**Product**
A radio-controlled toy robot that fires darts, for children from five up. A toy brand sells it and has it made under contract. It should look like a fighting robot and answer at once to its handset.

**What it does**
- Rolls forwards and backwards at 0.2 m/s or more, and turns on the spot.
- Its legs visibly move against each other as it drives and dances.
- Fires three darts on command, singly or in a burst. A child loads each by hand with under 10 N.
- Both arms are posed by hand, from hanging to above horizontal, and stay put.
- The left hand holds a light toy of 20 g.
- Lights its eyes and plays sounds.

**Limits**
- 340 mm tall; at most 320 mm wide with the arms hanging.
- Under 1 kg with cells.
- Runs at 6 V on AA cells (IEC R6, up to 14.5 by 50.5 mm).
- Works with our existing 27 MHz handset.
- Used indoors on hard floors. It must not topple when it starts or stops.

**Safety**
- A dart leaves with less than 0.08 J, and doesn't fit in the small-parts cylinder of ISO 8124-1.
- Each arm survives a 67 N pull and 30 N sideways at the wrist.
- The battery compartment opens only with a tool, and its fastener can't get lost.
- No wires outside.

**Volume and cost**
- 200,000 a year.
- A cheap product: cost counts in every piece and every minute of assembly.

**The maker**
A contract toy factory with moulding, printing, painting, sewing, electronics and assembly lines. Its suppliers offer metal pressing, wire work, fasteners, turning, die casting, motors, foam and packaging.

# The design

**1. What the brief asks in numbers**

I size at the 1 kg limit, so 10 N of weight.
- Driving: reaching 0.22 m/s in 0.3 s is 0.73 m/s². That takes 0.7 N, plus about 1 N of drag. Shared by two wheels of 14 mm radius, it is 12 N mm each.
- Arm: 30 N at the wrist, on a lever of 113 mm about the shoulder, is 3.4 N m.
- Darts: the spring's whole energy must stay below 0.08 J. Then no dart can exceed it.

**2. Feet that roll, legs that only follow**

- True walking loses. Standing on one leg 47 mm off centre needs 10 N × 47 mm = 0.47 N m at the hip, against 0.012 N m at a wheel.
- Fixed legs are cheapest, but nothing moves.
- So each foot has its own motor. Each leg is a parallelogram of thigh and rear link, 53 mm long with pivots 18 mm apart, which keeps the foot flat. When one foot runs ahead, its leg swings forward, up to 7° each way. A rocker in the pelvis sends the other leg back.
- Two steel pins, 5 by 115 mm and 4 by 105 mm, run through both hip blocks and both legs. The thinner one also stops the swing.

**3. Foot drive**

- A 130-size motor turns at about 8,000 rpm under load. Four stages of 27 on 10 teeth give 2.7⁴ = 53, so 150 rpm. On a 28 mm wheel that is 0.22 m/s.
- The drive is rated at 30 N mm at the wheel, and 100 at stall.
- The gears are acetal, module 0.5, three of them on 1.5 mm steel pins, in an ABS case. They run quietly with little grease, and come finished from the mould.
- The driven wheel has a TPE tyre; the front idler is bare acetal. On the spot the idlers scrub sideways, 65 mm ahead of the axle. With half the weight on them and friction of 0.25, each motor must give about 9 N mm. Rubber idlers at 0.8 would ask 27, nearly the whole rating.

**4. One small motor for three darts**

- Cocking by motor needs a rack or crank for each barrel. Three solenoids triple the drivers. Instead the child cocks each spring by pushing the dart home, and a sprung catch drops into the dart's neck.
- Spring: 0.5 mm wire, 5.5 mm mean diameter, 12.5 coils, so 0.30 N/mm. It is compressed 1.5 mm at rest and 16.5 mm when cocked: 4.9 N. Energy is ½ × 0.30 × (16.5² − 1.5²) = 0.040 J.
- A one-lobe cam lifts the catches in turn, 120° apart. Friction and the catch's spring come to about 4 N. At 2.8 mm radius that is 11 N mm, against 50 from the N20 gearmotor. A switch on three further lobes counts the shots.
- The polypropylene dart is 67 mm long, because the small-parts cylinder's diagonal is 65.3 mm.

**5. Arms a child can wrench**

- The tall shoulder shell stays fixed to the torso. The upper arm's flanged stub is trapped between its halves.
- A sprung detent drops into a ring of 36 notches. Its 10 N on 30° flanks at about 16 mm radius holds 0.09 N m before friction. The launcher arm, about 0.09 kg at 75 mm, needs 0.07. Stops allow 130° of travel and save the leads from twisting.
- The stub is 19 mm outside and 14.2 mm inside at its weakest ring, a section modulus of 463 mm³. 3.4 N m gives 7 MPa in ABS.
- Each shell hangs on a T-tenon. A 67 N pull, 75 mm out from the flank, is held by the tenon against the shell's lower rim, 25 mm below: 200 N. On about 160 mm² that is 1.3 MPa. The torso's wall is 3 mm there.
- In the claw, the finger is pinched by one screw, and friction holds it.

**6. Skins, and how they part**

- At 200,000 a year the body is moulded in ABS. Blow moulding would give no bosses, bearings or seats.
- Skins are 1.4 mm, floors 1.6 mm, the arm's tube 2.4 mm. Thighs, shins, upper arms and forearms are pairs of halves, with inner features drawn along the pull. Most seams carry a 0.8 mm tongue in a rebate.
- Head, torso and waist lock together by T-shaped necks caught between halves, which saves screws. Visible torso screws sit at the back.
- The launcher's catches, plungers and cam, and the shoulders' rings and detents, are acetal. The two long pins and the axles are cut on a cold header. Battery contacts are stamped and plated.

**7. Power and leads**

- Four AA cells lie two deep and two high in the back. The door hooks in at the top and is held by a captive screw.
- A slide switch, a resettable fuse and reversed-cell protection stand in the supply. Each motor has its own fuse too; the drive motors' trip at 0.4 A, below their 0.6 A stall.
- One main board carries receiver, controller and drivers. A second carries the eyes' LEDs. A 27 mm speaker sits in the pelvis.
- Leads run through thighs, neck and right shoulder, laid into open halves. On the main board the keyed plugs differ, except the two drive motors', which are wired alike.

**8. Bought in**

Motors, switches, speaker, cells, gear pins, push nuts, ribbon and 67 screws.

**9. Building it**

1. Fill and close the gear cases; press on the wheels.
2. Fit drives, idlers and soles into the outer shins; close the legs round knees and links.
3. Screw the hip blocks round rocker and pins; slide on legs, push nuts and pads.
4. Load the muzzle with catches, then barrel block, cam, plungers, springs and cap.
5. Close the forearms round upper arms, launcher and claw, then the shoulders round the arms.
6. Lay everything into the back halves, plug in all leads, and only then fit the fronts.
7. Add trim, cells, door and darts.

For service, the torso and pelvis fronts come off after nine screws. Glued trim covers the thigh screws, so a leg isn't meant to be reopened.

**10. Check against the brief**

- Height: met, 340 mm at the shoulder tips.
- Width: met, about 287 mm with the arms hanging.
- Mass: estimated at 750 g, and up to 860 g summed piece by piece; to be weighed.
- Speed: 0.22 m/s as worked out, but below 0.2 once the cells sag to about 5.4 V. The gear ratio must come down, for which the torque leaves room; to be tested on tired cells.
- Turning and moving legs: provided; to be tested.
- Toppling: the toes should lift at about 1.7 m/s², against a ramp of 0.73; to be tested.
- Dart energy: met, 0.040 J at most. Dart length: met, 67 mm.
- Loading force: met, 4.9 N plus slight catch drag.
- Firing singly or in a burst: the cam needs 11 of 50 N mm; to be tested.
- Arm poses: range met, −5° to 125° from hanging; whether they stay level, the left one with a toy in its claw, is to be tested, as the detent has little to spare and the toy adds 0.026 N m. If an arm sinks, the detent needs a stiffer spring.
- Arm loads: low stresses at the sections worked; elbows, shells and seams to be tested. Square to an arm at its stop, 67 N × 105 mm puts over 500 N on the ring's lug; the shell's stop must still be worked out for that.
- Holding 20 g: depends on the finger's friction; to be tested.
- Battery door: met, by a screw whose 2.6 mm thread can't pass the 2.3 mm hole under its head.
- Hidden wires: met. At each hip the motor's two leads cross a gap of about 1.5 mm from pelvis to thigh, where they would show. A collar moulded on the pelvis's flank hides them in front, behind and above, and stops 0.3 mm short of the thigh. Below them lies the hip block's ridge, about 0.5 mm under the collar.
- 6 V on AA cells: met, 4 × 1.5 V; the bay is 58 by 30 mm and 30 mm deep, enough for the largest cells.
- Radio, lights and sound: planned, but the boards' parts aren't in the model yet; reception with the 220 mm aerial to be tested. The buyer must tell us the handset's code and keys.
- Cost: not costed; pieces, moulds and assembly minutes must be priced before release.

Trade-offs I accept, and points still open:
- It tips back onto its heels at about 10° and falls past about 18°.
- The toe skid clears the floor by 1 mm, so carpet will drag.
- Without encoders, straight running depends on matched motors, and the legs' pose isn't controlled. Still open: motors must be paired or trimmed, or the legs soon end up against a stop.
- Most screw bosses have sharp roots. Not settled: those in shoulders and arms need radii before moulds are cut.

design.py (build123d, millimetres) builds the pieces and their assembly, and ends with product, the parts list, where each made piece names the folder of its shop programs. Its other words: bodies: what moves as one, the first standing still; joins: how the copies of a body hold; joints: a tree, each at 0 in the pose drawn; flexible: thin and springy; stops: copies that meet at the end of a range; loops: pins that close a linkage; couples: gears, screws, belts and cables; followers: pushed along until they touch; rolls: how it runs on the floor; springs: their two ends; cables: drawn only; order: each copy with the way it comes from, and how far; show: about six seconds of the product at work; along: threaded on before the wire is fixed; yearly: how many are made in a year; spec: the ratings, loads, sizes and flows of such a product; drives: what moves each axis; tools: tool points with their payload. Part 1 of 4:

FILE: design.py
"""Radio-controlled dart-firing toy robot, 340 mm tall. It faces -y; its left is +x."""
import math
from bisect import bisect
from collections import namedtuple
from functools import cache
from itertools import accumulate, groupby

from build123d import *


# ---------------------------------------------------------------- skeleton
LEFT, RIGHT = 1, -1
LEG_X, HIP_Y, HIP_Z, THIGH = 47, 5, 165, 53
LEG_SWING = 7
KNEE_Z = HIP_Z - THIGH * math.cos(math.radians(LEG_SWING))
SHELL_AT, SHELL_TILT = (67.5, 0, 286), 12.5  # middle of the shoulder shell's rim, and its outward lean
HUB_X, HUB_Z = 28, -22  # the arm's axis in the shoulder shell: face and drop
ELBOW_DROP, ELBOW_BEND = 36, 45
SPLAY = {LEFT: 22, RIGHT: 15}  # of the forearms from the plane that the arm swings in
RAISED = {LEFT: 15, RIGHT: 25}  # of the forearms from hanging

# ---------------------------------------------------------------- shells and their screws
WALL, SKIN_WALL, SKIN_DRAFT, FAR = 1.6, 1.4, 1.5, 70
SIDE, FRONT, TOP = "YZX", "XZY", "XYZ"  # two axes of a sketch, then the axis it is drawn out along
PLAY, SNUG = 0.2, 0.15  # of moulded fits; the legs' pivots are snug
LAP_H, LAP_STEP = 0.8, 1.5  # height of the step in the seams, and the pitch of the points that it is drawn through
PIN_DRAFT, SHUT_OFF = 0.55, 3  # lean of pins and ribs, and of the windows' edges where steel shuts on steel
CORNER_R, RIB_R, ROOT_R = 0.7, 0.5, 0.3  # inside, where walls meet, and at the roots of ribs and of pins
VESTIGE = 0.6  # room for what is left of a gate
LINE_W, LINE_DEPTH = 0.8, 0.4  # of the panel lines
PILOT, BOSS_D, WELL_D, WELL_FLOOR, SPIGOT, SCREW_HOLE = 2.08, 5.5, 5.6, 1.6, 1, 2.8  # for 2.6 mm tapping screws
SMALL_PILOT, SMALL_BOSS, SMALL_HOLE = 1.76, 4.6, 2.4  # for 2.2 mm tapping screws
WASHER_D = 10  # head of the washer screws that keep the idlers and the speaker
# A skin's rows: place along, its two ends across, its depth on the minus and the plus side of the seam.
Skin = namedtuple("Skin", "axes full ruled rows")
Pin = namedtuple("Pin", "d length")
Socket = namedtuple("Socket", "series ways x y")

# ---------------------------------------------------------------- leg: x from its seam, y from the knee, z from the floor
SHIN = Skin("ZYX", (2.8, 2.5), False, [(18, -18, 36, 21, 33), (30, -21, 43, 25, 37), (45, -22, 47, 26, 38), (58, -22, 47, 26, 37.5), (68, -21, 44, 25, 35), (78, -21, 36, 23.5, 30), (88, -22, 26, 22.5, 25), (97, -25, 19, 22.5, 24), (104, -26, 17, 22.5, 23.5), (114, -25, 16, 22, 23)])
SHIN_LIP = Skin("ZYX", (3.2, 3.2), True, [(96, -21, 6, 16, 17), (103, -29.5, 8, 24, 24.6), (113, -25.5, 8, 23, 23.6)])
FOOT = Skin("ZYX", (3.1, 3.1), False, [(-2, -63, 53, 32, 43), (8, -65, 53, 33, 44), (18, -66, 52, 32, 42.5), (28, -64, 49, 29, 38.5), (37, -58, 42, 23.5, 31.5), (44, -50, 20, 16, 23), (48.5, -40, 0, 8, 12), (50, -32, -14, 2, 3)])
SOLE_Z, DECK_Z = 3.5, KNEE_Z - 1.9
TOE_CAP = [(-80, -1), (-21, -1), (-23, 11, 8), (-27, 22, 6), (-39, 27, 8), (-42, 38, 10), (-38, 56), (-80, 56)]
TOE_STEP, BUMPER_STEP = 1.5, 1.1  # by which the toe cap stands out, and under its crease the bumper and the heel band
TOE_CREASE = [(-80, 26), (-45, 13, 60), (-15, 10.5), (-15, 60), (-80, 60)]
HEEL_BAND = [(-25, -0.5), (70, -0.5), (70, 20), (43, 20, 2), (35, 10, 3), (-25, 10)]
TOE_DIMPLES, DIMPLE = {-1: (7, 19), 1: (10, 24)}, (3, 24, 37)  # x on each half; width, from and to z
INSTEP, INSTEP_W, INSTEP_HUMP = (-24, 54), 11, [(-33, 41), (-30.5, 61.5, 6.5), (-16, 61.5), (-16, 41)]
ANKLE, CAP_D, CAP_FACE, CAP_H, CAP_DIMPLE, CAP_PEG = (11, 41), 40, 28, 10, 20, 9
CAP_SEAT, CAP_KEY = {-1: 21, 1: 35}, 1.2  # the key sets the cap's line level
CAP_GATE = CAP_D / 2 + PLAY - VESTIGE
KNEE_D, KNEE_IN, KNEE_OUT, KNEE_FACE, KNEE_PIN = 24, 15, 27.5, 16, 11
LINK_BACK, LINK_W, LINK_EYE, LINK_STUD = 18, 10, 11, 6  # rear link: offset from hip and knee, width, eye, and the shin's stud
SHIN_SCREWS = [(0, KNEE_Z, 4), (*INSTEP, -2), (-56, 17, 11), (39, 50, 4)]
WHEEL_D, WHEEL_W, WHEEL_X, WHEEL_FRONT, WHEEL_REAR, RIM_D = 28, 13, 20, -35, 30, 22  # the rear tyre runs clear of the heel's wall and shelf
SOLE = [(-60, 0), (-59, 13), (-50, 28), (45.5, 28), (48, 0), (45, -20), (-50, -20), (-59, -9)]  # y, x
SOLE_TABS, SKID = {1: (-13, 12), -1: (-44, -13, 12)}, (-55, 6, 1)  # y of each on the outer and inner edge; skid: y, diameter, height over the floor
SOLE_SHELVES, SOLE_RIBS, SOLE_RIB = ((-70, -54), (44.5, 56)), (-10, 8), (-50, 18, 3.2)  # from and to y; x of each rib, its ends and height
IDLER_PIN, IDLER_HUB = 6, (-1, 11)  # its pin; its hub from the middle of the tread

# thigh: x from its seam, y and z from the hip
THIGH_SKIN = Skin("ZYX", (4, 3.2), False, [(-56, -28, 12, 26, 25), (-45, -28, 13, 26, 24), (-35, -27, 16, 26, 22), (-22, -24, 22, 26, 20), (-10, -22, 27, 26, 18), (2, -21, 28, 26, 16), (10, -18, 25, 25, 12.5), (14.5, -12, 19, 23, 8.5), (18, -2, 9, 19, 3)])
THIGH_TOP, THIGH_END, THIGH_FLAT, THIGH_STEP = 16, 1.9 - THIGH, 14, -23  # its top and lower edge; the flat toward the pelvis, and where that ends
THIGH_BEVEL = Skin("ZYX", THIGH_SKIN.full, True, [(THIGH_END - 1, -26.1, 10.3, 24.1, 22.6), (THIGH_END + 5, -32.1, 16.3, 30.1, 28.6), (THIGH_TOP + 5, -40, 40, 40, 40)])
TONGUE = [(-20, -44), (-20, -THIGH - 8, 5), (10, -THIGH - 10, 9), (10, -44)]
PAD_AT, PAD_LEAN, PAD_SLOPE, PAD_L, PAD_W, PAD_H, PAD_PEGS = (18.5, -3, -14), 11, 9, 50, 23, 5, (-15, -1)
PAD_RIM, PAD_DOT, STOP_WELL = 4, (-18, 3.5), 4.6  # the rim round the pad's sunk face; z and diameter of its dimple; the well behind it
HIP_HUB, NUT_X, NUT_D, LEAD_WINDOW = 4, 7, 11.5, (-8.5, -1.5, 8.8, 14)  # the inner hub's length; the push nut's seat; a 2-way plug passes the window
ROCKER_Y, ROCKER_T, ROCKER_H, ROCKER_END, ROCKER_PIVOT = -13, 4, 16, 7, 5
HIP_PIN, LINK_PIN = Pin(5, 115), Pin(4, 105)  # each runs through both hip blocks and both legs

# foot drive: x along the axles from the gear plate's face, z along the train from the wheel's axle
MODULE, PINION_T, GEAR_T, GEAR_SHIFT, BACKLASH, STAGES = 0.5, 10, 27, 0.3, 0.1, 4
GEAR_PITCH = MODULE * (PINION_T + GEAR_T) / 2
MOTOR_Z = STAGES * GEAR_PITCH
GEAR_W, AXLE_GEAR_W, PINION_W, GEAR_STEP, FIRST_GEAR, GEAR_PIN, GEAR_HUB = 2.5, 3.2, 4.1, 3.2, -4, 1.5, 4
AXLE_D, AXLE_L, AXLE_TIP, AXLE_STEP = 2.3, 46, 2, 29  # the wheel's end is thinner, so that its knurl passes the bearing
CASE_X, CASE_LEAN, CASE_R, CASE_WALL, CASE_DEPTH, PLATE_T = 5, 32, 7.5, 1.2, 18, 1.5
CASE_EARS, EAR_H, CASE_SCREWS = 14, 8, [(-10.6, 21), (10.6, 21)]
MOTOR_W, MOTOR_FLAT, MOTOR_L, MOTOR_SHAFT, MOTOR_NOSE, MOTOR_TAIL, COLLAR_H = 20, 15, 25, 2, 6.15, 10, 9  # size 130 can

# ---------------------------------------------------------------- trunk and head, in the product's own frame
PELVIS = Skin("ZXY", (2.9, 6), True, [(138.5, -8, 8, 14, 17), (152, -31, 31, 27, 33), (166, -31.5, 31.5, 32, 36), (189, -31.5, 31.5, 31, 34)])
BELT = Skin("ZXY", (2.3, 2.8), True, [(181.6, -24, 24, 19, 22), (183, -37, 37, 29, 35), (190, -38.5, 38.5, 30.5, 36.5), (192, -42, 42, 33, 37.5), (196, -44, 44, 34, 38), (204, -40.5, 40.5, 32.5, 37), (209, -35, 35, 29.5, 34)])
CROTCH_Z, WAIST_Z, BUCKLE_Y = 141, 206.5, -35.5
BUCKLE = [(13, 199, 3), (21, 186, 3), (6, 162, 3)]
BADGE_FRAME = [(10, 196.5, 3), (17, 186, 3), (0, 164.5, 4)]
BADGE = [(8, 193.5, 1), (13.5, 186, 1), (0, 169, 1)]
CODPIECE, BELT_SLOTS, BADGE_PEGS = [(10, 170), (10, 152), (8, 144)], (24.5, 27.5, 30.5), [(0, 189), (0, 180)]
BELT_FIN, BELT_DOT = [(18.5, 200), (25, 200), (23, 206), (20, 206)], (203, 3)  # the dot's z and diameter
PELVIS_SCREWS = [(-28, 196, -4), (28, 196, -4), (0, 146.3, 0)]
BLOCK, BLOCK_X = [(-18, -11, 3), (23.5, -11, 8), (23.5, 11, 8), (-18, 11, 3)], 31.4  # the hip block, from the hip's axis
SPIGOT_D, SPIGOT_L, ROCKER_ARM = 7.4, 4, LEG_X - THIGH_FLAT + WALL / 2  # the blocks' split spigots, which the pelvis's sockets hold shut
BLOCK_HUB, BLOCK_EAR, BLOCK_BOSS = 8, (BLOCK[0][0] - 2.7, 8.3), 7  # length of the pins' hubs; the screws that join the blocks, and their bosses' length
SPEAKER_D, SPEAKER_Y, SPEAKER_Z, SPEAKER_CLAMP = 27, 29, 190, 17
WAIST_TENON, NECK_TENON, SHOULDER_TENON = (18, 17), (10, 10), (6.8, 12)  # half width at the seam, half depth
FLANK_WALL, KEY_WALL, KEY_FLANGE, KEY_HOLE = 3, 2.6, 3.5, 6  # round the shoulders' tenons; their own wall, flange and hole for the leads

TORSO = Skin("ZXY", (2.3, 4), False, [(199, -28, 28, 28, 31), (206, -29, 29, 32.5, 33), (213, -33, 33, 38, 36), (225, -42, 42, 39.5, 38), (235, -54, 54, 40, 39), (250, -54, 54, 40.5, 39), (263, -52, 52, 38.5, 39), (270, -49, 49, 28, 37), (276, -39, 39, 15, 31), (281, -18, 18, 4, 14)])
NECK_Z, NECK_W, FLANK_X, SHOULDER_Z = 270, 23.2, 44.5, 261
FLANK = [(40, WAIST_Z + 0.1), (55.5, 228), (49.5, 239), (FLANK_X, 251), (FLANK_X, 290), (NECK_W, 290), (NECK_W, NECK_Z)]
FLANK_PAD = [(FLANK_X - FLANK_WALL + 0.15, z) for z in (291, 251)] + [(49.6, 236), (49.6, 291)]  # thickens the flank round the tenon, and runs out below it
FLANK_RIB = [(42.5, 235.4), (56, 233.9), (56, 235.1), (42.5, 236.6)]  # ties the flank to a screw's boss where the shoulder's rim bears
RIB_LINES = [(26, 222), (40, 225), (60, 236), (60, 243), (42, 241), (30, 229)]
TORSO_SCREWS = [(s * x, z, level) for x, z, level in ((11, 217, -11), (40.5, 237, -3), (33, 272, 3)) for s in (1, -1)]
WELL_BROW, CHEST_EDGE = 24.5, -28.7  # y at which the upper wells' brows and the chest plate's lower flanks end square
CHEST = [(43, 266), (44, 246), (34, 230), (24, 211.5, 8), (0, 208.5, 60)]
CHEST_MIDDLE = [(27.5, 264.5), (27.5, 240), (31, 230), (22.5, 213, 7), (0, 210, 60)]
CHEST_MARK, CHEST_SLOTS, CHEST_PEGS, PEG_D = [(11, 262, 1), (0, 251, 1)], [((16, 215.5), (21, 220.5)), ((20, 256), (23, 260))], [(-14, 240), (14, 240)], 4
CELL_D, CELL_L, CELL_PITCH, CELL_YS = 14.3, 50.3, 15, (15.3, 30)  # IEC R6 (AA), two rows of two
BAY_X, BAY_MID, BAY_FLOOR = 29, 245, 7.9
DOOR_Y, DOOR_SCREW, DOOR_TABS, DOOR_SLIDE, DOOR_POST = 37.9, (0, 223), (-16, 16), 2, 8.2
CAPTIVE_L, CAPTIVE_NECK, CAPTIVE_SUNK = 12, 6.6, 2.3  # the door's screw: length, neck, and how deep its head lies
CONTACT_T, PIP_D, PIP_H, TAIL_W, TAIL_L, TAIL_R = 0.4, 1.6, 1.6, 2.2, 3, 0.2  # the contacts' sheet, their pips for the cells' plus ends, and their tails
CONTACT_RIB, RIBBON_W, RIBBON_T = 11.6, 10, 0.15  # where the ribs over the contacts' edges begin; the pull ribbon
SWITCH_AT, SWITCH_HOLES, SWITCH_THROW = (-38.6, 27.1, 256), 15, 3  # slide switch of size SS-12F15
BOARD_AT, BOARD, BOARD_HOLES, BOARD_T, BOARD_CORNER = (0, -0.5, BAY_MID), (64, 40), [(28, 14), (25, -14), (-25, 14), (-28, -14)], 1.6, 2
PLUG_PITCH, PLUG_H = {"EH": 2.5, "PH": 2, "ZH": 1.5}, 6  # JST series; on the main board only the two motors share a plug
SOCKETS = {"battery": Socket("EH", 2, -19, -15.5), "right motor": Socket("PH", 2, -9, -15.5), "speaker": Socket("ZH", 2, 0, -15.5), "left motor": Socket("PH", 2, 9, -15.5),
           "launcher": Socket("ZH", 4, -18, 15.5), "eyes": Socket("PH", 3, 0, 15.5), "aerial": Socket("ZH", 3, 20, 15.5), "eye board": Socket("PH", 2, 0, -6)}

HEAD = Skin("ZXY", (2.7, 3), False, [(265, -22, 22, 26, 26), (280, -22.5, 22.5, 29, 27), (296, -22.5, 22.5, 28.5, 27), (304, -22, 22, 26, 25), (309, -17.5, 17.5, 20, 20), (311.5, -10, 10, 12, 12), (313, -3, 3, 4, 4)])
HEAD_TOP, EAR, EAR_DEPTH, CHIN = 312, (28, 281, 301), 9, [(12, 277.5), (8, 271)]
CHEEK_LINE, CROWN = [(19.5, 279.5), (13.5, 278.2), (9, 271.5)], [(16.5, 320), (16.5, 306.2), (9.9, 302.9, 20)]
VISOR, VISOR_BACK, WINDOW = [(11, 278.5, 25), (24, 283.5), (24, 306), (17, 306), (10, 302.5, 20)], 16, (15, 283, 296.6)
HEAD_SCREWS, EYE_BOARD_AT, EYE_BOARD, EYE_HOLES = [(-14, 278, -1), (14, 278, -1), (0, 307, 0)], (0, -14.4, 292), (28, 22), [(-8, 7.5), (8, 7.5)]

# ---------------------------------------------------------------- shoulder shell: x along the arm's axis, from the middle of its rim
SHELL_INNER = Skin("XZY", (2, 2), True, [(-24.5, 1, 7, 3, 3), (-22.5, -7, 13, 11, 11), (-18.4, -15, 19, 17, 17), (-17.5, -23, 26, 21, 21), (-13, -29, 33, 26, 26), (-7, -46, 47.5, 36, 36), (-5.5, -51, 51.5, 39, 39), (3, -52, 52, 39.5, 39.5)])
SHELL = Skin("XZY", (2, 2), False, [(-6, -53.5, 53.5, 40.5, 40.5), (-1, -54.5, 54.5, 41, 41), (8, -52.5, 51, 39.5, 39.5), (16, -49, 45.5, 36.5, 36.5), (25, -42, 38.5, 32, 32), (34, -32, 30.5, 26, 26), (40, -22, 22, 19, 19)])
SHELL_FACET = [(-3.5, -70), (14.4, -70), (41.4, 70), (-3.5, 70)]
HUB_D, HUB_FACE, HUB_RING = 54, 48, (58, 0.8)  # the ring that stands on the facet: diameter, height
PANEL, PANEL_BACK, PANEL_PEGS = [(-2, 60), (-2, -39), (9, -31), (13, -12, 60), (18, 12, 60), (26.5, 30), (26.5, 60)], 4, [(6, 18), (5, -14)]
SHELL_SCREWS = [(22, 30, -2), (4, -45, 0), (2, 42, 0)]
RIB_T = 1.1  # of the ribs round the click ring and the detent
RIM_RIB = [(2.2, -43.9), (-9, -46.4), (-9, -47.6), (2.2, -45.1)]  # ties the rim to the lowest screw's boss
JOURNAL_D, FLANGE_D, HEX_AF, RING_X, RING_W, RING_D, RING_HUB = 19, 22.4, 14.4, -9, 5, 32, 20  # x from the hub's face
ARM_RANGE = (-5, 125)  # of the forearm, from hanging
NOTCHES, NOTCH_DEPTH, LUG_R, LUG_D, LUG_H, LUG_ARC = 36, 0.7, 13.9, 4, 4.3, 20
NOTCH_SLOPE = 30  # of the notches' flanks and the detent's cone, flat enough that the detent doesn't bind in its guides
DETENT_D, DETENT_L, DETENT_FLOOR, DETENT_SEAT = 7, 13.8, 4.2, 33
DETENT_COLLAR, DETENT_GUIDES = (9.6, 1.2), (19.5, 26.5)  # diameter and thickness; the two ribs that it slides in, from the arm's axis

# upper arm: x from the hub's face, z from the shoulder's axis, in the plane of its bend
TUBE_D, BEND_CENTRE, BEND_R, BEND_END, DISC_D = 27, (-15, -27.5), 32, 20, 41
TUBE_FLUTE = (1.4, 0.6)  # width and depth of the flute along the tube's front and back
TUBE_WALL, CUFF_WALL, WRIST_WALL, STUB_BORE = 2.4, 2.1, 2.5, 9.4  # they bear a hand's force against the arm's stops
EAR_REACH, EAR_R, EAR_PAD, EAR_OUT = 16, 5.6, (14.2, 15.8), 0.8  # the flat ears that key it into the forearm, their pads, and what the outer ones add
BLADE_X, BLADE = (-16, -12), [(EAR_R, 90), (9, 180), (13, 225), (13, 270)]  # the front half's inner ear runs on as a blade, which takes the elbow's moment: radius, angle
BULKHEADS, BULKHEAD_HOLE = (4, -3.5), 10  # ribs across the tube behind the ears, from the elbow, and their hole for the leads
UPPER_SCREWS = [(12.5, -11.5, 0)]

# forearms: z along the axis, from the upper arm's ears
COLLAR = [(0, 7.6), (15, 6.6), (17.5, 5), (18.5, 3)]
CLAW_ARM, CLAW_CUFF = [(19.5, 2.5), (24.5, -3), (28.5, -16), (29.5, -33), (29, -50), (27, -67)], [(25.3, -67.4), (24.5, -81), (23.5, -82)]
BAND = [(-40, -60), (-21, -55), (-2, -38), (-2, -22), (22, -3), (40, -3), (40, -66), (-40, -66)]
SHIELD = [(-17, -64), (5, -47), (5, -28), (26, -9), (40, -9), (40, -64)]
ARM_PLATE, GROOVES, RIVET_D, RIVET_H = [(20, -26), (40, -12), (40, -53), (22, -50)], (-29, -41), 10, 1.8
CLAW_SCREWS = [(13, -21, -2), (-17, -58, 0), (17, -58, 0)]
GUN_ARM, GUN_CUFF = [(19.3, -1.5), (24.5, -5.5), (27.5, -17), (28.5, -33), (27.5, -52), (25, -63)], [(24, -64), (23.3, -86), (22.5, -87)]
GUARD, GUARD_W, GUARD_IN = [(12, -3), (25, -4.5), (29.5, -10), (32.3, -30), (32.3, -55), (29, -63), (27.5, -87), (24.5, -102), (20.5, -102), (20.5, -80), (12, -80)], 9, 20.5
PILLOW, PILLOW_FRAME = [(8.5, -14), (22, -14), (26, -34), (23, -58), (8.5, -58)], 1.6
FRAME_LEDGE = [(15, -10), (8.6, -34, 3), (11, -62), (40, -62), (40, -10)]  # y, z: toward the seam the pillow's frame ends in a ledge, square to the pull
GUN_SCREWS = [(13, -21, -2), (-18, -72, 0), (18, -72, 0)]

# claw: z from the wrist
WRIST_Z, WRIST_TENON, PALM_DEPTH, KNUCKLE, KNUCKLE_R, KNUCKLE_LEVEL, FINGER_RANGE = -82.1, (10, 11), 17, (9.5, -19), 8.2, -6, 30
PALM, PALM_BEVEL = [(-14, 0), (19.5, 0), (19, -17, 3), (KNUCKLE[0], -20), (0, -18), (-8, -12, 5), (-14, -12, 1.6)], 1
THUMB = [(-13, -7), (-5, -11.5), (-16.5, -20.5, 2), (-13, -31, 2), (-17, -36.5, 2), (-21.5, -32, 2), (-24.5, -19, 2)]
THUMB_POCKETS = [[(-13.7, -10.5), (-10.4, -13), (-17.6, -18.4), (-20.6, -17.8)], [(-22.6, -19.6), (-18.5, -20.2), (-17.4, -24), (-21.5, -24)], [(-21.2, -25), (-17.1, -25), (-15.2, -31), (-17.2, -33.4), (-19.8, -31)]]
THUMB_RIB = [(-3.6, -15), (-1.6, -16.4), (-8.7, -0.8), (-10.5, -0.8)]  # braces the thumb's root
FINGER = [(4, -24), (15.5, -24), (14.5, -35, 8), (5, -48.5, 6), (-27, -48.5, 2), (-27, -43.5, 2), (-2, -41, 4), (4, -34, 6)]
FINGER_W, FINGER_STEP, FINGER_DOT = 8, 0.2, (3, -43.5)  # the lines between the four fingers are steps, so that they draw
FINGER_CORE = [(6, -29.8), (12.9, -29.8), (12.3, -35, 5), (4, -46.9, 4), (-18, -46.9, 0.9), (-18, -44.5, 0.9), (-1, -42.7, 5), (6, -35, 6)]

# launcher, in the right forearm's frame
BARREL_R, BARRELS, GAPS = 8, (90, 210, 330), (30, 150, 270)
MUZZLE_D, MUZZLE_Z, NOZZLE_D, NOZZLE_L, GUN_SCREW_R = 34, -95.5, 7, 3, 11.4
MUZZLE_STEP, MUZZLE_FIN = (0.5, 3), 1.2  # depth and length of the step round its face; the nozzles' fins
DART_D, DART_NECK, DART_HEAD, DART_HEAD_L, DART_TIP = 3.4, 2.2, 6, 10, -129
DART_L = 67  # longer than the diagonal of the small-parts cylinder of ISO 8124-1, 65.3
CATCH_T, CATCH_W, CATCH_END, CAM_R, CAM_LIFT, NOSE_R = 3, 6.4, 10.7, 1.5, 1.3, 0.9
CATCH_EAR, CATCH_PIP = (9.2, 4.5), (2.1, 1.4)  # where its ears begin, and their reach; the pip that its spring sits on
STROKE, PLUNGER_D, PLUNGER_L, BLOCK_END, CAP_Z, SPRING_PIN = 15, 6.3, 6, -56, -46, (4.3, 6)
POST_WEB = 1  # at its top; it ties each of the cap's two posts to a barrel, so that the springs don't tilt the cap
INDEX_R, INDEX_LIFT, INDEX_Z, INDEX_BACK, INDEX_H = 3.2, 1, -52, 11, 8.6  # the cam's hub and lobes; the switch's button, back and height
N20 = (12, 10, 24)  # width, flats, length of the gearmotor
MOTOR_END = CAP_Z + WALL + N20[2]


# ---------------------------------------------------------------- modelling helpers
# A half shell is three solids: its outer body, the hollow that the core steel takes out of it
# (all below the seam, and the room less its bosses and ribs), and the holes sunk from outside.
Form = namedtuple("Form", "outer hollow holes axes side level", defaults=[0])
ADD, CUT, KEEP = Mode.ADD, Mode.SUBTRACT, Mode.INTERSECT


def point(axes, a, b, c):
    """The point that has a, b and c on the three axes named."""
    return Vector(**dict(zip(axes, (a, b, c))))


def section(row, side, axes, n, past):
    """Half a cross-section. Row: place along, two ends across, depth on the minus and the plus side. n: 2 an ellipse, 6 nearly square."""
    x, y0, y1 = row[:3]
    high, y, half = row[3 + (side > 0)] + past, (y0 + y1) / 2, (y1 - y0) / 2
    lean = min(math.tan(math.radians(SKIN_DRAFT)) * high, 0.6 * half)
    turns = [k * math.pi / 400 for k in range(401)]
    rise = [math.sin(t) ** (2 / n) if 0 < k < 400 else 0 for k, t in enumerate(turns)]
    fine = [point(axes, x, y + (half - lean * r) * math.copysign(abs(math.cos(t)) ** (2 / n), math.cos(t)), side * (high * r - past)) for t, r in zip(turns, rise)]
    run = [0, *accumulate((b - a).length for a, b in zip(fine, fine[1:]))]
    spots = [(bisect(run, s := run[-1] * k / 12) - 1, s) for k in range(1, 12)]
    points = [fine[0], *(fine[i] + (fine[i + 1] - fine[i]) * ((s - run[i]) / (run[i + 1] - run[i])) for i, s in spots), fine[-1]]
    ways = [point(axes, 0, -lean, way * side * high).normalized() * (run[-1] / 12) for way in (1, -1)]
    return Wire([Edge.make_spline(points, ways, parameters=list(range(13)), scale=False), Edge.make_line(fine[-1], fine[0])])


def even(rows, count, ruled=False):
    """Rows at even steps, on curves that pass through the given ones and never overshoot them."""
    steps = [math.hypot(b[0] - a[0], max(abs(v - u) for u, v in zip(a[1:], b[1:]))) for a, b in zip(rows, rows[1:])]
    rates = [[(v - u) / h for u, v in zip(a, b)] for a, b, h in zip(rows, rows[1:], steps)]
    slopes = [rates[0], *([2 * p * q / (p + q) if p * q > 0 else 0 for p, q in zip(a, b)] for a, b in zip(rates, rates[1:])), rates[-1]]
    out = []
    for i in range(count):
        s, k = i * sum(steps) / (count - 1), 0
        while k < len(steps) - 1 and s > steps[k]:
            s, k = s - steps[k], k + 1
        t, h = s / steps[k], steps[k]
        ends = zip(rows[k], rows[k + 1], rates[k] if ruled else slopes[k], rates[k] if ruled else slopes[k + 1])
        out.append([(1 + 2 * t) * (1 - t) ** 2 * a + t * (1 - t) ** 2 * h * p + t * t * (3 - 2 * t) * b + t * t * (t - 1) * h * q for a, b, p, q in ends])
    return out


def inset(rows, fine, wall):
    """The rows moved in by wall, square to the surface (out, if it is negative)."""
    out, way, outward = [], math.copysign(1, wall), (-1, 1, 1, 1)
    for k, row in enumerate(rows):
        a, b = rows[max(k - 1, 0)], rows[min(k + 1, len(rows) - 1)]
        grow = sum(s * (v - u) for s, u, v in zip(outward, a[1:], b[1:])) / 4
        x = row[0] + wall * grow / math.hypot(grow, b[0] - a[0])
        near = [(f, math.sqrt(wall**2 - (f[0] - x) ** 2)) for f in fine if abs(f[0] - x) < abs(wall)] if abs(wall) > 0.2 else [(row, wall * way)]
        x = x if abs(wall) > 0.2 else row[0]
        new = [x, *(s * way * min(way * s * f[i + 1] - d for f, d in near) for i, s in enumerate(outward))]
        if new[2] - new[1] > 1 and min(new[3:]) > 0.5 and (not out or x > out[-1][0] + 0.03):
            out.append(new)
    return out


def body(skin, side, wall=0.0, past=1.0):
    """Half of a sculpted body, lofted through its rows; it reaches past the seam. With wall: the room inside it."""
    rows = skin.rows if skin.ruled else even(skin.rows, 18)
    if wall:
        rows = inset(rows, even(skin.rows, 900, skin.ruled), wall)
    return Solid.make_loft([section(r, side, skin.axes, skin.full[side > 0], past) for r in rows], skin.ruled)


def outline(points, axes, level, grow=0.0, r=0.0):
    """A closed outline at that level of the third axis, grown all round, with round corners (a third number: that corner's radius)."""
    flat = [Vector(p[0], p[1]) for p in points]
    way = math.copysign(1, sum(a.cross(b).Z for a, b in zip(flat, flat[1:] + flat[:1])))
    runs = [(b - a).normalized() for a, b in zip(flat, flat[1:] + flat[:1])]
    corners, at = [], lambda v: point(axes, v.X, v.Y, level)
    for k, p in enumerate(flat):
        a, b = runs[k - 1], runs[k]
        p = p + Vector(a.Y + b.Y, -a.X - b.X) * (way * grow / (1 + a.dot(b)))
        radius, turn = points[k][2] if len(points[k]) > 2 else r, math.acos(a.dot(b))
        if radius:
            radius = max(radius + grow * way * math.copysign(1, a.cross(b).Z), 0.2)
            back = radius * math.tan(turn / 2)
            corners.append([at(p - a * back), at(p + (b - a).normalized() * radius * (1 / math.cos(turn / 2) - 1)), at(p + b * back)])
        else:
            corners.append([at(p)])
    arcs = lambda c: [Edge.make_three_point_arc(*c)] if len(c) > 1 else []
    return Wire([e for c, d in zip(corners, corners[1:] + corners[:1]) for e in (*arcs(c), Edge.make_line(c[-1], d[0]))])


def side_face(a, b):
    """The face between two edges that lie one over the other: a plane, or part of a cone."""
    if a.geom_type == GeomType.LINE:
        return Face(Wire.make_polygon([a @ 0, a @ 1, b @ 1, b @ 0]))
    normal = (a @ 0 - a.arc_center).cross(a % 0).normalized()
    if (b.arc_center - a.arc_center).cross(normal).length > 1e-6:
        return Face.make_surface_from_curves(a, b)
    return Face.revolve(Edge.make_line(a @ 0, b @ 0), math.degrees(a.length / a.radius), Axis(a.arc_center, normal))


def between(first, second):
    """The solid between two outlines of as many edges."""
    return Solid(Shell([Face(first), *map(side_face, first.edges(), second.edges()), Face(second)])).fix()


def prism(points, axes, start, end, draft=1.0, r=0.0, grow=0.0):
    """An outline extruded along the third axis from start to end; it narrows by draft on the way."""
    if not draft:
        return Solid.extrude(Face(outline(points, axes, start, grow, r)), point(axes, 0, 0, end - start))
    less = abs(end - start) * math.tan(math.radians(draft))
    return between(outline(points, axes, start, grow, r), outline(points, axes, end, grow - less, r))


def rod(at, axes, start, end, d, draft=0.0, d_end=None):
    """A round pin along the third axis, d across at start."""
    plane = Plane(point(axes, *at, start), z_dir=point(axes, 0, 0, end - start))
    d_end = d_end or d - 2 * abs(end - start) * math.tan(math.radians(draft))
    return Solid.make_cone(d / 2, d_end / 2, abs(end - start), plane) if abs(d - d_end) > 1e-6 else Solid.make_cylinder(d / 2, abs(end - start), plane)


def turned(profile, at, axes, smooth=None):
    """A body of revolution about the third axis; profile: (radius, level). smooth: (first, last) of the points that lie on a curve."""
    points = [point(axes, at[0] + r, at[1], z) for r, z in profile]
    first, last = smooth or (0, 0)
    edges = [Edge.make_line(a, b) for k, (a, b) in enumerate(zip(points, points[1:] + points[:1])) if not first <= k < last]
    if smooth:
        edges.insert(first, Edge.make_spline(points[first:last + 1]))
    axis = Axis(point(axes, *at, 0), point(axes, 0, 0, 1))
    return Solid.revolve(Face(Wire(edges)), 360, axis).rotate(axis, 31)


def box(a0, a1, b0, b1):
    return [(a0, b0), (a1, b0), (a1, b1), (a0, b1)]


def both(points):
    """An outline from its right half."""
    return [*points, *((-p[0], *p[1:]) for p in reversed(points) if p[0])]


def polar(r, angle):
    return r * math.cos(math.radians(angle)), r * math.sin(math.radians(angle))


def slot(a, b, d):
    """The outline of a slot d wide, from centre a to centre b."""
    run = (Vector(*b) - Vector(*a)).normalized() * (d / 2)
    across = Vector(-run.Y, run.X)
    return [(v.X, v.Y, 0.49 * d) for v in (Vector(*a) - run - across, Vector(*b) + run - across, Vector(*b) + run + across, Vector(*a) - run + across)]


def pilot(at, axes, mouth, end, d=PILOT, draft=PIN_DRAFT):
    """A cored hole for a tapping screw or a pin, with its lead-in."""
    way = math.copysign(1, end - mouth)
    tip = d / 2 - abs(end - mouth) * math.tan(math.radians(draft))
    return turned([(0, mouth - way * 0.2), (d / 2 + 0.4, mouth - way * 0.2), (d / 2, mouth + way * 0.4), (tip, end), (0, end)], at, axes)


def spigot(at, axes, tip, root, d):
    """A drafted pin, d across at its tip, with its lead-in."""
    way, grow = math.copysign(1, root - tip), abs(root - tip) * math.tan(math.radians(PIN_DRAFT))
    return turned([(0, tip), (d / 2 - 0.4, tip), (d / 2, tip + way * 0.5), (d / 2 + grow, root), (0, root)], at, axes)


def setback(depth, angle=SHUT_OFF):
    """How far a face that leans by that angle falls back over that depth."""
    return depth * math.tan(math.radians(angle))


def below_seam(axes, side, reach=450, depth=FAR, level=0):
    return prism(box(-reach, reach, -reach, reach), axes, side * level, -side * depth, 0)


def tenon(half, depth, side, back=4, through=WALL, wall=WALL, flange=2, hole=0):
    """A hollow T that two half shells close round. It points down from z = 0: its body, its bore, and the notch for it.
    Its neck narrows from the seam as the notch does. With a hole for the leads, the flange closes the bore, and so can't curl."""
    gap, draft = through + PLAY, setback(depth, 0.6)
    tee = lambda neck: both([(neck, back), (neck, -gap, RIB_R if hole else ROOT_R), (half + 2.5, -gap), (half + 2.5, -gap - flange)])
    bore = prism(box(wall - half, half - wall, -gap - flange - 1.2, back + 3), FRONT, 0, side * (depth - wall), SHUT_OFF)
    if hole:
        bore = (bore & prism(box(-half, half, -gap, back + 4), FRONT, 0, side * depth, 0.6)) + rod((0, 0), TOP, 1 - gap, -gap - flange - 1, hole)
    return (between(outline(tee(half), FRONT, 0), outline(tee(half + draft - setback(depth)), FRONT, side * depth, -draft)), bore,
            prism(box(-half - 0.15, half + 0.15, -gap - 1.2, 1.2), FRONT, 0, side * (depth + 0.1), SHUT_OFF))


def screw_seats(spots, axes, side, heads, room):
    """For screws at (a, b, level) with their heads on the side named: this half's wells or bosses, their blind holes, and the wells' bores."""
    solid, blind, bores = [], [], []
    for *at, level in spots:
        if side == heads:
            floor = level + side * (SPIGOT + WELL_FLOOR)
            solid.append(rod(at, axes, level, side * FAR, WELL_D + 2.8, -PIN_DRAFT))
            blind.append(turned([(0, level - side), (BOSS_D / 2 + 0.5, level - side), (BOSS_D / 2 + 0.1, level + side * SPIGOT), (SCREW_HOLE / 2, level + side * SPIGOT), (SCREW_HOLE / 2, floor), (0, floor)], at, axes))
            bores.append(rod(at, axes, floor, side * FAR, WELL_D, -PIN_DRAFT))
        else:
            top = level - side * SPIGOT
            hits = room.find_intersection_points(Axis(point(axes, *at, 0), point(axes, 0, 0, side)))
            depth = min(max(p.dot(point(axes, 0, 0, side)) for p, _ in hits) - side * top - 0.8, 10.5 * PILOT)
            solid.append(rod(at, axes, top, side * FAR, BOSS_D, -PIN_DRAFT))
            blind.append(pilot(at, axes, top, top + side * depth))
    return solid, blind, bores


def screw_places(spots, axes, heads):
    return [Plane(point(axes, a, b, level + heads * (SPIGOT + WELL_FLOOR)), z_dir=point(axes, 0, 0, heads)).location for a, b, level in spots]


def lapped(form, room, wall=SKIN_WALL):
    """Steps the seam wherever the wall runs unbroken: a tongue on the minus half lies in a rebate of the plus half."""
    up, strips = point(form.axes, 0, 0, 1), []
    level = Face.make_rect(900, 900, Plane(up * form.side * 0.1, z_dir=up))
    inside = (room & level).faces().sort_by(SortBy.AREA)[-1]
    whole, cored = ((solid & level).faces() for solid in (form.outer, form.hollow))
    in_wall = lambda p: any(f.is_inside(p) for f in whole) and not any(f.is_inside(p) for f in cored)
    for edge in inside.outer_wire().edges().filter_by(lambda e: e.length > 7 * LAP_STEP):
        steps, way = int(edge.length / LAP_STEP), -1 if inside.is_inside(edge @ 0.5 + (edge % 0.5).cross(up) * 0.1) else 1
        stations = [(edge @ (k / steps), (edge % (k / steps)).cross(up) * way) for k in range(1, steps)]
        for walled, run in groupby(stations, lambda s: all(in_wall(s[0] + s[1] * wall * part) for part in (0.1, 0.85))):
            run = [(p - up * p.dot(up), out) for p, out in run]
            run, near, far, top = (run[2:-2], 0.05, wall / 2 - 0.05, LAP_H) if form.side < 0 else (run[1:-1], -0.4, wall / 2 + 0.05, LAP_H + 0.1)
            if walled and len(run) > 3:
                sides = [[Edge.make_spline([p + out * d + up * z for p, out in run]) for d in (near, far - less)] for z, less in ((0, 0), (top, 0.1))]
                strips.append(Solid.make_loft([Wire([a, Edge.make_line(a @ 1, b @ 1), b.reversed(), Edge.make_line(b @ 0, a @ 0)]) for a, b in sides], True))
    with BuildPart() as hollow:
        add(form.hollow)
        add(strips, mode=CUT if form.side < 0 else ADD)
    return form._replace(hollow=hollow.part)


def rounded(core, up, shortest=20):
    """A sculpted core with a radius along the long edges of its skin, clear of the seam: the inside corners of the shell round it."""
    skin = core.faces().filter_by(GeomType.BSPLINE).sort_by(SortBy.AREA)[-1]
    return core.solid().fillet(CORNER_R, skin.edges().filter_by(lambda e: e.length > shortest and (e @ 0.5).dot(Vector(up)) > 1))


def round_floor(core, up, r=CORNER_R):
    """A flat-topped core with a radius round its top: the corners of the floor that it forms."""
    return core.fillet(r, core.faces().sort_by(Axis((0, 0, 0), up))[-1].edges())


def half_shell(form):
    with BuildPart() as shell:
        add(form.outer)
        add(below_seam(form.axes, form.side, 400, 45))
        add(form.hollow, mode=CUT)
        if form.holes:
            add(form.holes, mode=CUT)
    return shell.part.solid()


def flipped(part):
    """The same piece for the other hand."""
    with BuildPart() as other:
        add(part)
        mirror(about=Plane.YZ, mode=Mode.REPLACE)
    return other.part.solid()


# ---------------------------------------------------------------- leg
SOLE_EDGE, SOLE_GATE = {1: SOLE[2][1], -1: SOLE[5][1]}, SOLE[4][0] - VESTIGE - 0.1


def on_train(y, z):
    """A point of the gear case, as y and z of the leg."""
    c, s = polar(1, CASE_LEAN)
    return WHEEL_REAR + y * c - z * s, WHEEL_D / 2 + y * s + z * c


def knee_line(side):
    """The line across the rim of the knee's cheek."""
    r, face, top = KNEE_D / 2 - LINE_DEPTH, KNEE_FACE / 2, KNEE_OUT - 3 - LINE_DEPTH / 2
    return [prism([(side * x, s * y) for x, y in ((KNEE_IN, r + 0.15), (top, r), (KNEE_OUT, face - 0.6), (KNEE_OUT + 1, face), (KNEE_OUT + 1, r + 2), (KNEE_IN, r + 2))], TOP, KNEE_Z - LINE_W / 2, KNEE_Z + LINE_W / 2, 0) for s in (1, -1)]

@cache
def shin_form(side):
    """Shin and foot in one; side 1 is the outer half."""
    knee, link, seat = (0, KNEE_Z), (LINK_BACK, KNEE_Z), side * CAP_SEAT[side]
    hump = [(9, 88), (21, 88), (LINK_BACK + 7.5, 98), (LINK_BACK + 7.5, KNEE_Z + 7.5, 7), (9, KNEE_Z + 7.5, 7)]
    height = lambda wall: prism(box(-90, 90, SOLE_Z + wall, DECK_Z - wall), SIDE, 0, side * FAR, 0.6)
    toe, dimples = body(FOOT, side, -TOE_STEP, 0.5), []
    for x in TOE_DIMPLES[side]:  # each runs out toward the side, so that it draws
        low, high, wide = DIMPLE[1], DIMPLE[2] - x / 4, DIMPLE[0] * (1 - x / 50)
        floor = toe.split(Plane.YZ.offset(side * (x + wide)), Keep.BOTTOM if side > 0 else Keep.TOP).faces().filter_by(Plane.YZ).sort_by(Axis.X)[-(side > 0)]
        dimples.append(prism([(side * x, low, 1.4), (side * (x + wide + 1), low - 0.3), (side * (x + wide + 1), high + 0.3), (side * x, high, 1.4)], FRONT, -75, -45, 0) - Solid.extrude(floor.moved(Pos(side * 2, 0.05, 0)), (-side * 8, 0, 0)))
    with BuildPart() as outer:
        add(toe)
        add(dimples, mode=CUT)
        add(prism(TOE_CREASE, SIDE, -side * 3, side * FAR), mode=KEEP)
        add(body(FOOT, side, -BUMPER_STEP, 0.8) - prism(TOE_CREASE, SIDE, -side * 3, side * FAR))
        add(prism(TOE_CAP, SIDE, -side * 3, side * FAR) + prism(HEEL_BAND, SIDE, -side * 3, side * FAR), mode=KEEP)
        add(body(FOOT, side, past=1.3))
        add(body(SHIN, side))
        add(body(SHIN_LIP, side, past=0.7))
        add(height(0), mode=KEEP)
        add(turned([(0, 0), (KNEE_D / 2 + 0.3, 0), (KNEE_D / 2, side * (KNEE_OUT - 3)), (KNEE_FACE / 2, side * KNEE_OUT), (5.9, side * KNEE_OUT), (5.5, side * (KNEE_OUT - 0.7)), (0, side * (KNEE_OUT - 0.7))], knee, SIDE) - knee_line(side))
        add(prism(INSTEP_HUMP, SIDE, 0, side * INSTEP_W, 3))
        add(prism(hump, SIDE, 0, side * (LINK_W / 2 + PLAY + 2)))
        add(rod(ANKLE, SIDE, seat - side * 9, seat, CAP_D + 0.2, 1))
        add(rod(ANKLE, SIDE, seat, side * FAR, CAP_D + 0.4, -2), mode=CUT)
        add(turned([(0, seat), (CAP_PEG / 2, seat), (CAP_PEG / 2, seat + side * 2.5), (CAP_PEG / 2 - 0.4, seat + side * 3), (3, seat + side * 3), (2.9, seat + side * 0.2), (0, seat + side * 0.2)], ANKLE, SIDE))
        add(prism(box(ANKLE[0] + CAP_PEG / 2 - 0.5, ANKLE[0] + CAP_PEG / 2 + 2.5, ANKLE[1] - CAP_KEY / 2, ANKLE[1] + CAP_KEY / 2), SIDE, seat, seat + side * 2))
    with BuildPart() as room:
        add(body(FOOT, side, SKIN_WALL - TOE_STEP + 0.4, 2.6) & prism(TOE_CAP, SIDE, -side * 3, side * FAR, grow=-2))
        add(body(FOOT, side, SKIN_WALL, 2.3))
        add(body(SHIN, side, SKIN_WALL, 2))
        add(body(SHIN_LIP, side, SKIN_WALL, 1.7))
        add(height(WALL), mode=KEEP)
        sole, *_, deck = room.faces().sort_by(Axis.Z)
        fillet([e for e in (*sole.edges(), *deck.edges()) if (e @ 0.5).X * side > 1], CORNER_R)
        add(turned([(0, 0), (KNEE_D / 2 - 1.4, 0), (KNEE_D / 2 - 1.7, side * (KNEE_OUT - 4)), (KNEE_FACE / 2 - 0.5, side * (KNEE_OUT - 2.2)), (0, side * (KNEE_OUT - 2.2))], knee, SIDE))
        add(prism(INSTEP_HUMP, SIDE, 0, side * (INSTEP_W - WALL), 3, grow=-WALL))
        add(prism(hump, SIDE, 0, side * (LINK_W / 2 + PLAY), grow=-WALL))
        add(rod(ANKLE, SIDE, 0, seat - side * WALL, CAP_D - 2, 1))
        add(rod(ANKLE, SIDE, seat - side * WALL, side * FAR, CAP_D + 2 * WALL, -2), mode=CUT)
    bosses, pilots, wells = screw_seats(SHIN_SCREWS, SIDE, side, -1, room.part)
    ears = [on_train(y, MOTOR_Z) for y in (-CASE_EARS, CASE_EARS)]
    idler, axle, motor = (WHEEL_FRONT, WHEEL_D / 2), (WHEEL_REAR, WHEEL_D / 2), on_train(0, MOTOR_Z)
    near, far, tail = WHEEL_X + IDLER_HUB[0] - PLAY, WHEEL_X + IDLER_HUB[1] + PLAY, CASE_X + MOTOR_L
    edge, opening = SOLE_EDGE[side], prism([p for p in SOLE if p[1] * side >= 0], "YXZ", 0, SOLE_Z + WALL + 0.5, 0)
    under_sole = SOLE_Z - 0.3 - setback(abs(edge))  # where the core that passes the sole's opening leaves the seam
    with BuildPart() as hollow:
        add(room.part)
        add(below_seam(SIDE, side))
        add(prism([(-23, KNEE_Z - 13), (9, KNEE_Z - 13), (11.6, KNEE_Z - 7), (11.6, DECK_Z + 0.3), (13.9, DECK_Z + 0.3), (13.9, KNEE_Z + 16), (-23, KNEE_Z + 16)], SIDE, 0, side * KNEE_IN, SHUT_OFF))  # the thigh's tongue lies here
        add(prism(box(10, 30, KNEE_Z - 2, KNEE_Z + 12), SIDE, 0, side * (LINK_W / 2 + PLAY), SHUT_OFF))  # and the link here
        add(opening & prism(box(-90, 90, under_sole, 30), SIDE, 0, side * FAR, SHUT_OFF))
        add([prism(box(*y, SOLE_Z + 1, SOLE_Z + 2 * WALL), SIDE, 0, side * FAR, -0.6) for y in SOLE_SHELVES], mode=CUT)  # they back the sole over its skid and at the heel
        add(opening & prism(box(-90, 90, SOLE_Z - 0.1, SOLE_Z + WALL + 0.3), SIDE, 0, side * FAR, PIN_DRAFT))
        add(prism(box(-5, 5, SOLE_Z + WALL + 0.3, SOLE_Z + 2 * WALL), SIDE, edge - side * 3, edge + side * 0.5, -0.6) + prism(box(-5.4, 5.4, SOLE_Z, SOLE_Z + 2 * WALL + 0.5), SIDE, edge, side * 55, -0.6, 0.5), mode=CUT)  # the ledge over the sole's edge
        add(bosses, mode=CUT)
        add(spigot(knee, SIDE, side * (KNEE_IN - 3.5), side * FAR, KNEE_PIN - SNUG - 0.03) - rod(knee, SIDE, 0, side * (KNEE_OUT - 2.5), 8.4, PIN_DRAFT), mode=CUT)
        if side > 0:
            add([rod(at, SIDE, CASE_X + EAR_H, FAR, BOSS_D, -PIN_DRAFT) for at in ears], mode=CUT)
            add([spigot(idler, SIDE, near, FAR, IDLER_PIN - SNUG), rod(idler, SIDE, far, FAR, IDLER_PIN + 1.4, -PIN_DRAFT), rod(axle, SIDE, WHEEL_X + WHEEL_W / 2 + 0.5, FAR, BOSS_D, -PIN_DRAFT)], mode=CUT)
            add(spigot(link, SIDE, 1 - LINK_W / 2 - 3.2, 8, LINK_STUD - 2 * SNUG), mode=CUT)
            add(rod(motor, SIDE, tail + 0.4, seat - 1, MOTOR_TAIL + 2.8, -1) - pilot(motor, SIDE, tail + 0.4, tail + 2 + PLAY, MOTOR_TAIL + SNUG) - rod(motor, SIDE, 0, seat, 6, PIN_DRAFT), mode=CUT)  # the cup for the motor's tail
            add([*(pilot(at, SIDE, CASE_X + EAR_H, seat - 2) for at in ears), pilot(idler, SIDE, near, near + 10.5 * PILOT), pilot(axle, SIDE, WHEEL_X + WHEEL_W / 2 + 0.5, seat + 1, AXLE_TIP + 0.35), rod(link, SIDE, -9, 4.5, 3, PIN_DRAFT)])
        add(pilots)
    if side < 0:
        wells.append(rod(link, SIDE, -LINK_W / 2 - PLAY, -FAR / 4, LINK_STUD - SNUG, -PIN_DRAFT))
    return lapped(Form(outer.part, hollow.part, wells, SIDE, side), room.part)


@cache
def make_left_shin_outer():
    return half_shell(shin_form(1))


@cache
def make_left_shin_inner():
    return half_shell(shin_form(-1))


def make_right_shin_outer():
    return flipped(make_left_shin_outer())


def make_right_shin_inner():
    return flipped(make_left_shin_inner())


def make_ankle_cap():
    with BuildPart() as cap:
        with BuildSketch(Plane.XZ):
            r, face, dimple = CAP_D / 2, CAP_FACE / 2, CAP_DIMPLE / 2
            Polygon((r, 0), (r - 0.1, 2.5), (face + 1, CAP_H - 0.8), (face - 0.5, CAP_H), (dimple + 0.8, CAP_H), (dimple, CAP_H - 1.6), (0, CAP_H - 1.3), (0, CAP_H - 2.9), (CAP_PEG / 2 - 0.1, CAP_H - 3), (CAP_PEG / 2 + 0.05, 3), (CAP_PEG / 2 + 0.05, 0.7),
                    (CAP_PEG / 2 + 0.35, 0.3), (CAP_PEG / 2 + 1.3, 0.3), (CAP_PEG / 2 + 1.4, CAP_H - 3.1), (dimple + 0.8, CAP_H - 3.1), (dimple + 1.8, CAP_H - 1.7), (face - 0.6, CAP_H - 1.7), (r - 1.7, 2), (r - WALL, 0), align=None)
        revolve(axis=Axis.Z)
        line = [(r - LINE_DEPTH, -1), (r - LINE_DEPTH - 0.1, 2.3), (face + 1 - LINE_DEPTH, CAP_H - 1), (face - 1.5, CAP_H), (r + 1, CAP_H), (r + 1, -1)]
        add([prism([(s * y, z) for y, z in line], SIDE, -LINE_W / 2, LINE_W / 2, 0) for s in (1, -1)], mode=CUT)
        add(prism(box(CAP_GATE, r + 1, -r, r), TOP, 0, CAP_H, -1), mode=CUT)  # a flat for the gate; it faces the floor
        add(prism(box(-CAP_KEY / 2, CAP_KEY / 2, -CAP_PEG, CAP_PEG), TOP, 0, 2.3, grow=SNUG), mode=CUT)
    return cap.part


@cache
def make_left_sole():
    top = SOLE_Z + WALL
    with BuildPart() as sole:
        add(prism([p for p in SOLE], "YXZ", top, SOLE_Z + 0.3, 2, grow=-PLAY))
        for way, edge in SOLE_EDGE.items():
            add([prism(box(y - 4, y + 4, edge - way * 4, edge + way * 2.5), "YXZ", top + 0.45, top + 1.8, 2) + prism(box(y - 4, y + 4, edge - way * 4, edge - way * PLAY), "YXZ", top, top + 0.45, 0) for y in SOLE_TABS[way]])
        add([prism(box(x - 0.6, x + 0.6, *SOLE_RIB[:2]), TOP, top, top + SOLE_RIB[2]) for x in SOLE_RIBS])
        fillet(sole.edges(Select.LAST).group_by(Axis.Z)[0], RIB_R)
        add([prism(box(y - 12, y + back, WHEEL_X - WHEEL_W / 2 - 1, 40), "YXZ", top + 1, SOLE_Z, -2, 1) for y, back in ((WHEEL_FRONT, 12), (WHEEL_REAR, 20))], mode=CUT)
        add(prism(box(SOLE_GATE, 60, -20, 20), "YXZ", top, SOLE_Z, -2), mode=CUT)  # a flat at the heel for the gate
        add(rod((0, SKID[0]), TOP, SOLE_Z + 0.3, SKID[2], SKID[1] + 1, d_end=SKID[1] - 1))
        add(rod((0, SKID[0]), TOP, top, SKID[2] + 1.4, SKID[1] - 1.4, 10), mode=CUT)
    return sole.part


def make_right_sole():
    return flipped(make_left_sole())


def pad_place():
    return Pos(*PAD_AT) * Rot(X=-PAD_LEAN)


def pad_slope(x):
    """The pad's seat, or a plane x above it."""
    return Plane((x, 0, 0), x_dir=(0, 1, 0), z_dir=(1, 0, math.tan(math.radians(PAD_SLOPE))))


THIGH_SCREWS = [(PAD_AT[1] + z * math.sin(math.radians(PAD_LEAN)), PAD_AT[2] + z * math.cos(math.radians(PAD_LEAN)), -4) for z in PAD_PEGS]
PAD_OUTLINE = slot((0, (PAD_W - PAD_L) / 2), (0, (PAD_L - PAD_W) / 2), PAD_W)


@cache
def thigh_form(side):
    """Side 1 is the outer half, under the pad."""
    knee, cheek, link_stop = (0, -THIGH), side * (KNEE_IN - PLAY), LINK_PIN.length / 2 - LEG_X + 0.3
    rocker_slot = box(ROCKER_Y - ROCKER_T / 2 - 1, ROCKER_Y + ROCKER_T / 2 + 1, -ROCKER_END / 2 - 0.12, ROCKER_END / 2 + 0.12)
    with BuildPart() as outer:
        add(body(THIGH_SKIN, side))
        add(body(THIGH_BEVEL, side, past=1.5), mode=KEEP)
        add(prism(box(-60, 60, THIGH_END, THIGH_TOP), SIDE, 0, side * FAR, 0.6), mode=KEEP)
        add(rod(knee, SIDE, cheek, side * FAR, KNEE_D + 1, -1), mode=CUT)
        add(prism(TONGUE, SIDE, 0, cheek))
        if side < 0:
            add(prism(box(-60, 60, THIGH_STEP, 40), SIDE, -THIGH_FLAT, -FAR, -3), mode=CUT)
        else:
            add(pad_place() * prism(PAD_OUTLINE, SIDE, -12, 12, 2, grow=0.7).split(pad_slope(0), Keep.BOTTOM))
            add(pad_place() * prism(PAD_OUTLINE, SIDE, -5, 15, -2, grow=0.1).split(pad_slope(0), Keep.TOP), mode=CUT)
    with BuildPart() as room:
        add(body(THIGH_SKIN, side, SKIN_WALL, 2))
        add(prism(box(-60, 60, THIGH_END + WALL, THIGH_TOP - WALL), SIDE, 0, side * FAR, 0.6), mode=KEEP)
        if side < 0:
            add(prism(box(-60, 60, THIGH_STEP - WALL, 40), SIDE, WALL - THIGH_FLAT, -FAR, -3), mode=CUT)
            add(rounded(room.part, (side, 0, 0)), mode=Mode.REPLACE)
        else:
            add(pad_place() * prism(PAD_OUTLINE, SIDE, -10, 15, -2, grow=1.5).split(pad_slope(-WALL), Keep.TOP), mode=CUT)
        add(rod(knee, SIDE, cheek - side * WALL, side * FAR, KNEE_D + 1 + 2 * WALL, -1), mode=CUT)
        add(round_floor(prism(TONGUE, SIDE, 0, cheek - side * WALL, grow=-WALL), (side, 0, 0)))
    bosses, pilots, wells = screw_seats(THIGH_SCREWS, SIDE, side, 1, room.part)
    with BuildPart() as hollow:
        add(room.part)
        add(below_seam(SIDE, side))
        add(prism([(5, -57.5), (13.5, -66), (35, -66), (35, -13), (11.5, -13), (11.5, -38), (7.3, -42)], SIDE, 0, side * 8.2, SHUT_OFF, grow=0.3))  # the rear link leaves here
        add(prism(box(-14, -7, -THIGH - 12, -THIGH - 4), SIDE, 0, side * 3, SHUT_OFF, grow=0.1))  # and the motor's lead here
        add(bosses, mode=CUT)
        if side > 0:
            add([rod((0, 0), SIDE, NUT_X - 4.5, NUT_X, HIP_PIN.d + 3.6, -PIN_DRAFT), rod((0, 0), SIDE, NUT_X - WALL, FAR, NUT_D + 3.4, -PIN_DRAFT)], mode=CUT)  # the outer bearing, and the well for the push nut
            add(rod((LINK_BACK, 0), SIDE, link_stop, FAR, STOP_WELL + 2.6, -PIN_DRAFT), mode=CUT)  # the end stop of the link's pin
            add(pilot((0, 0), SIDE, NUT_X - 4.5, NUT_X + 0.5, HIP_PIN.d + SNUG + 0.08))
        else:
            add([rod((0, 0), SIDE, HIP_HUB - THIGH_FLAT, -FAR, HIP_PIN.d + 3.6, -PIN_DRAFT), prism(rocker_slot, SIDE, 2.8 - THIGH_FLAT, -THIGH_FLAT, -1, 1, 1.4)], mode=CUT)
        add(pilots)
    holes = [*wells, rod(knee, SIDE, cheek - side * (WALL + 0.5), cheek + side, KNEE_PIN, -PIN_DRAFT)]
    if side > 0:
        holes += [rod((0, 0), SIDE, NUT_X, FAR, NUT_D + 0.6, -PIN_DRAFT), rod((LINK_BACK, 0), SIDE, link_stop + WALL, FAR, STOP_WELL, -PIN_DRAFT)]
    else:
        swing = [polar(LINK_BACK, a) for a in (-LEG_SWING, LEG_SWING)]
        inward = lambda points, r, depth=WALL + 0.5: prism(points, SIDE, depth - THIGH_FLAT, -THIGH_FLAT - 1, 0, r)
        holes += [pilot((0, 0), SIDE, -THIGH_FLAT, HIP_HUB + 0.5 - THIGH_FLAT, HIP_PIN.d + SNUG, 0), inward(box(*LEAD_WINDOW), 0.5), inward(rocker_slot, 1, 2.9),
                  inward(box(LINK_BACK - LINK_PIN.d / 2 - 0.5, LINK_BACK + LINK_PIN.d / 2 + 0.4, swing[0][1] - LINK_PIN.d / 2 - 0.02, swing[1][1] + LINK_PIN.d / 2 + 0.02), 1.8)]  # its ends are the leg's stops
    return lapped(Form(outer.part, hollow.part, holes, SIDE, side), room.part)


@cache
def make_left_thigh_outer():
    return half_shell(thigh_form(1))


@cache
def make_left_thigh_inner():
    return half_shell(thigh_form(-1))


def make_right_thigh_outer():
    return flipped(make_left_thigh_outer())


def make_right_thigh_inner():
    return flipped(make_left_thigh_inner())


def pad_outside(grow, x):
    """A body with the pad's outline and a bevelled rim, up to x over its seat."""
    tilt = lambda level, less: Wire([e.transform_geometry(Matrix([[1, 0, -math.tan(math.radians(PAD_SLOPE)), 0], [0, 1, 0, 0], [0, 0, 1, 0], [0, 0, 0, 1]])) for e in outline(PAD_OUTLINE, SIDE, level, grow - less).edges()])
    return Solid.make_loft([tilt(-1, -0.1), tilt(x - 1.8, 0.3), tilt(x, 2.2)], True)


def make_thigh_pad():
    """It covers the push nut and the thigh's screws; its two pegs are glued into their wells."""
    with BuildPart() as pad:
        add(pad_outside(-0.1, PAD_H))
        add(pad_outside(-WALL, PAD_H - WALL), mode=CUT)
        split(bisect_by=pad_slope(0), keep=Keep.TOP)
        add(prism(PAD_OUTLINE, SIDE, 0, 12, -3, grow=-PAD_RIM).split(pad_slope(PAD_H - LINE_DEPTH), Keep.TOP), mode=CUT)
        add(rod((0, PAD_DOT[0]), SIDE, 0, 12, PAD_DOT[1] - 0.7, -3).split(pad_slope(PAD_H - 2 * LINE_DEPTH), Keep.TOP), mode=CUT)
        for z in PAD_PEGS:
            seat = -z * math.tan(math.radians(PAD_SLOPE))
            well = WELL_D + 2 * (PAD_AT[0] + seat + PAD_H - 1 - THIGH_SCREWS[0][2] - SPIGOT - WELL_FLOOR) * math.tan(math.radians(PIN_DRAFT))
            add(rod((0, z), SIDE, seat + PAD_H - 1, seat - 4, well - 0.1, PIN_DRAFT))
            add(rod((0, z), SIDE, seat - 4, seat + PAD_H - 2, 3.6, PIN_DRAFT), mode=CUT)
    return pad.part


def make_rear_link():
    """The second side of the leg's parallelogram; the origin is its upper pivot."""
    eyes, bores = [(0, 0), (0, -THIGH)], (LINK_PIN.d + SNUG, LINK_STUD)
    with BuildPart() as link:
        for side in (1, -1):
            add([prism(box(-4, 4, -THIGH, 0), SIDE, 0, side * LINK_W / 2), *(rod(at, SIDE, 0, side * LINK_W / 2, LINK_EYE, 1) for at in eyes)])
        add([round_floor(prism(box(-2.4, 2.4, 6 - THIGH, -6), SIDE, side * 0.8, side * LINK_W, -1, 1), (-side, 0, 0)) for side in (1, -1)], mode=CUT)
        add([rod(at, SIDE, 0, side * LINK_W, d, -PIN_DRAFT) for at, d in zip(eyes, bores) for side in (1, -1)], mode=CUT)
        add([rod(at, SIDE, side * (LINK_W / 2 - 0.6), side * LINK_W / 2, d, d_end=d + 1.4) for at, d in zip(eyes, bores) for side in (1, -1)], mode=CUT)
    return link.part
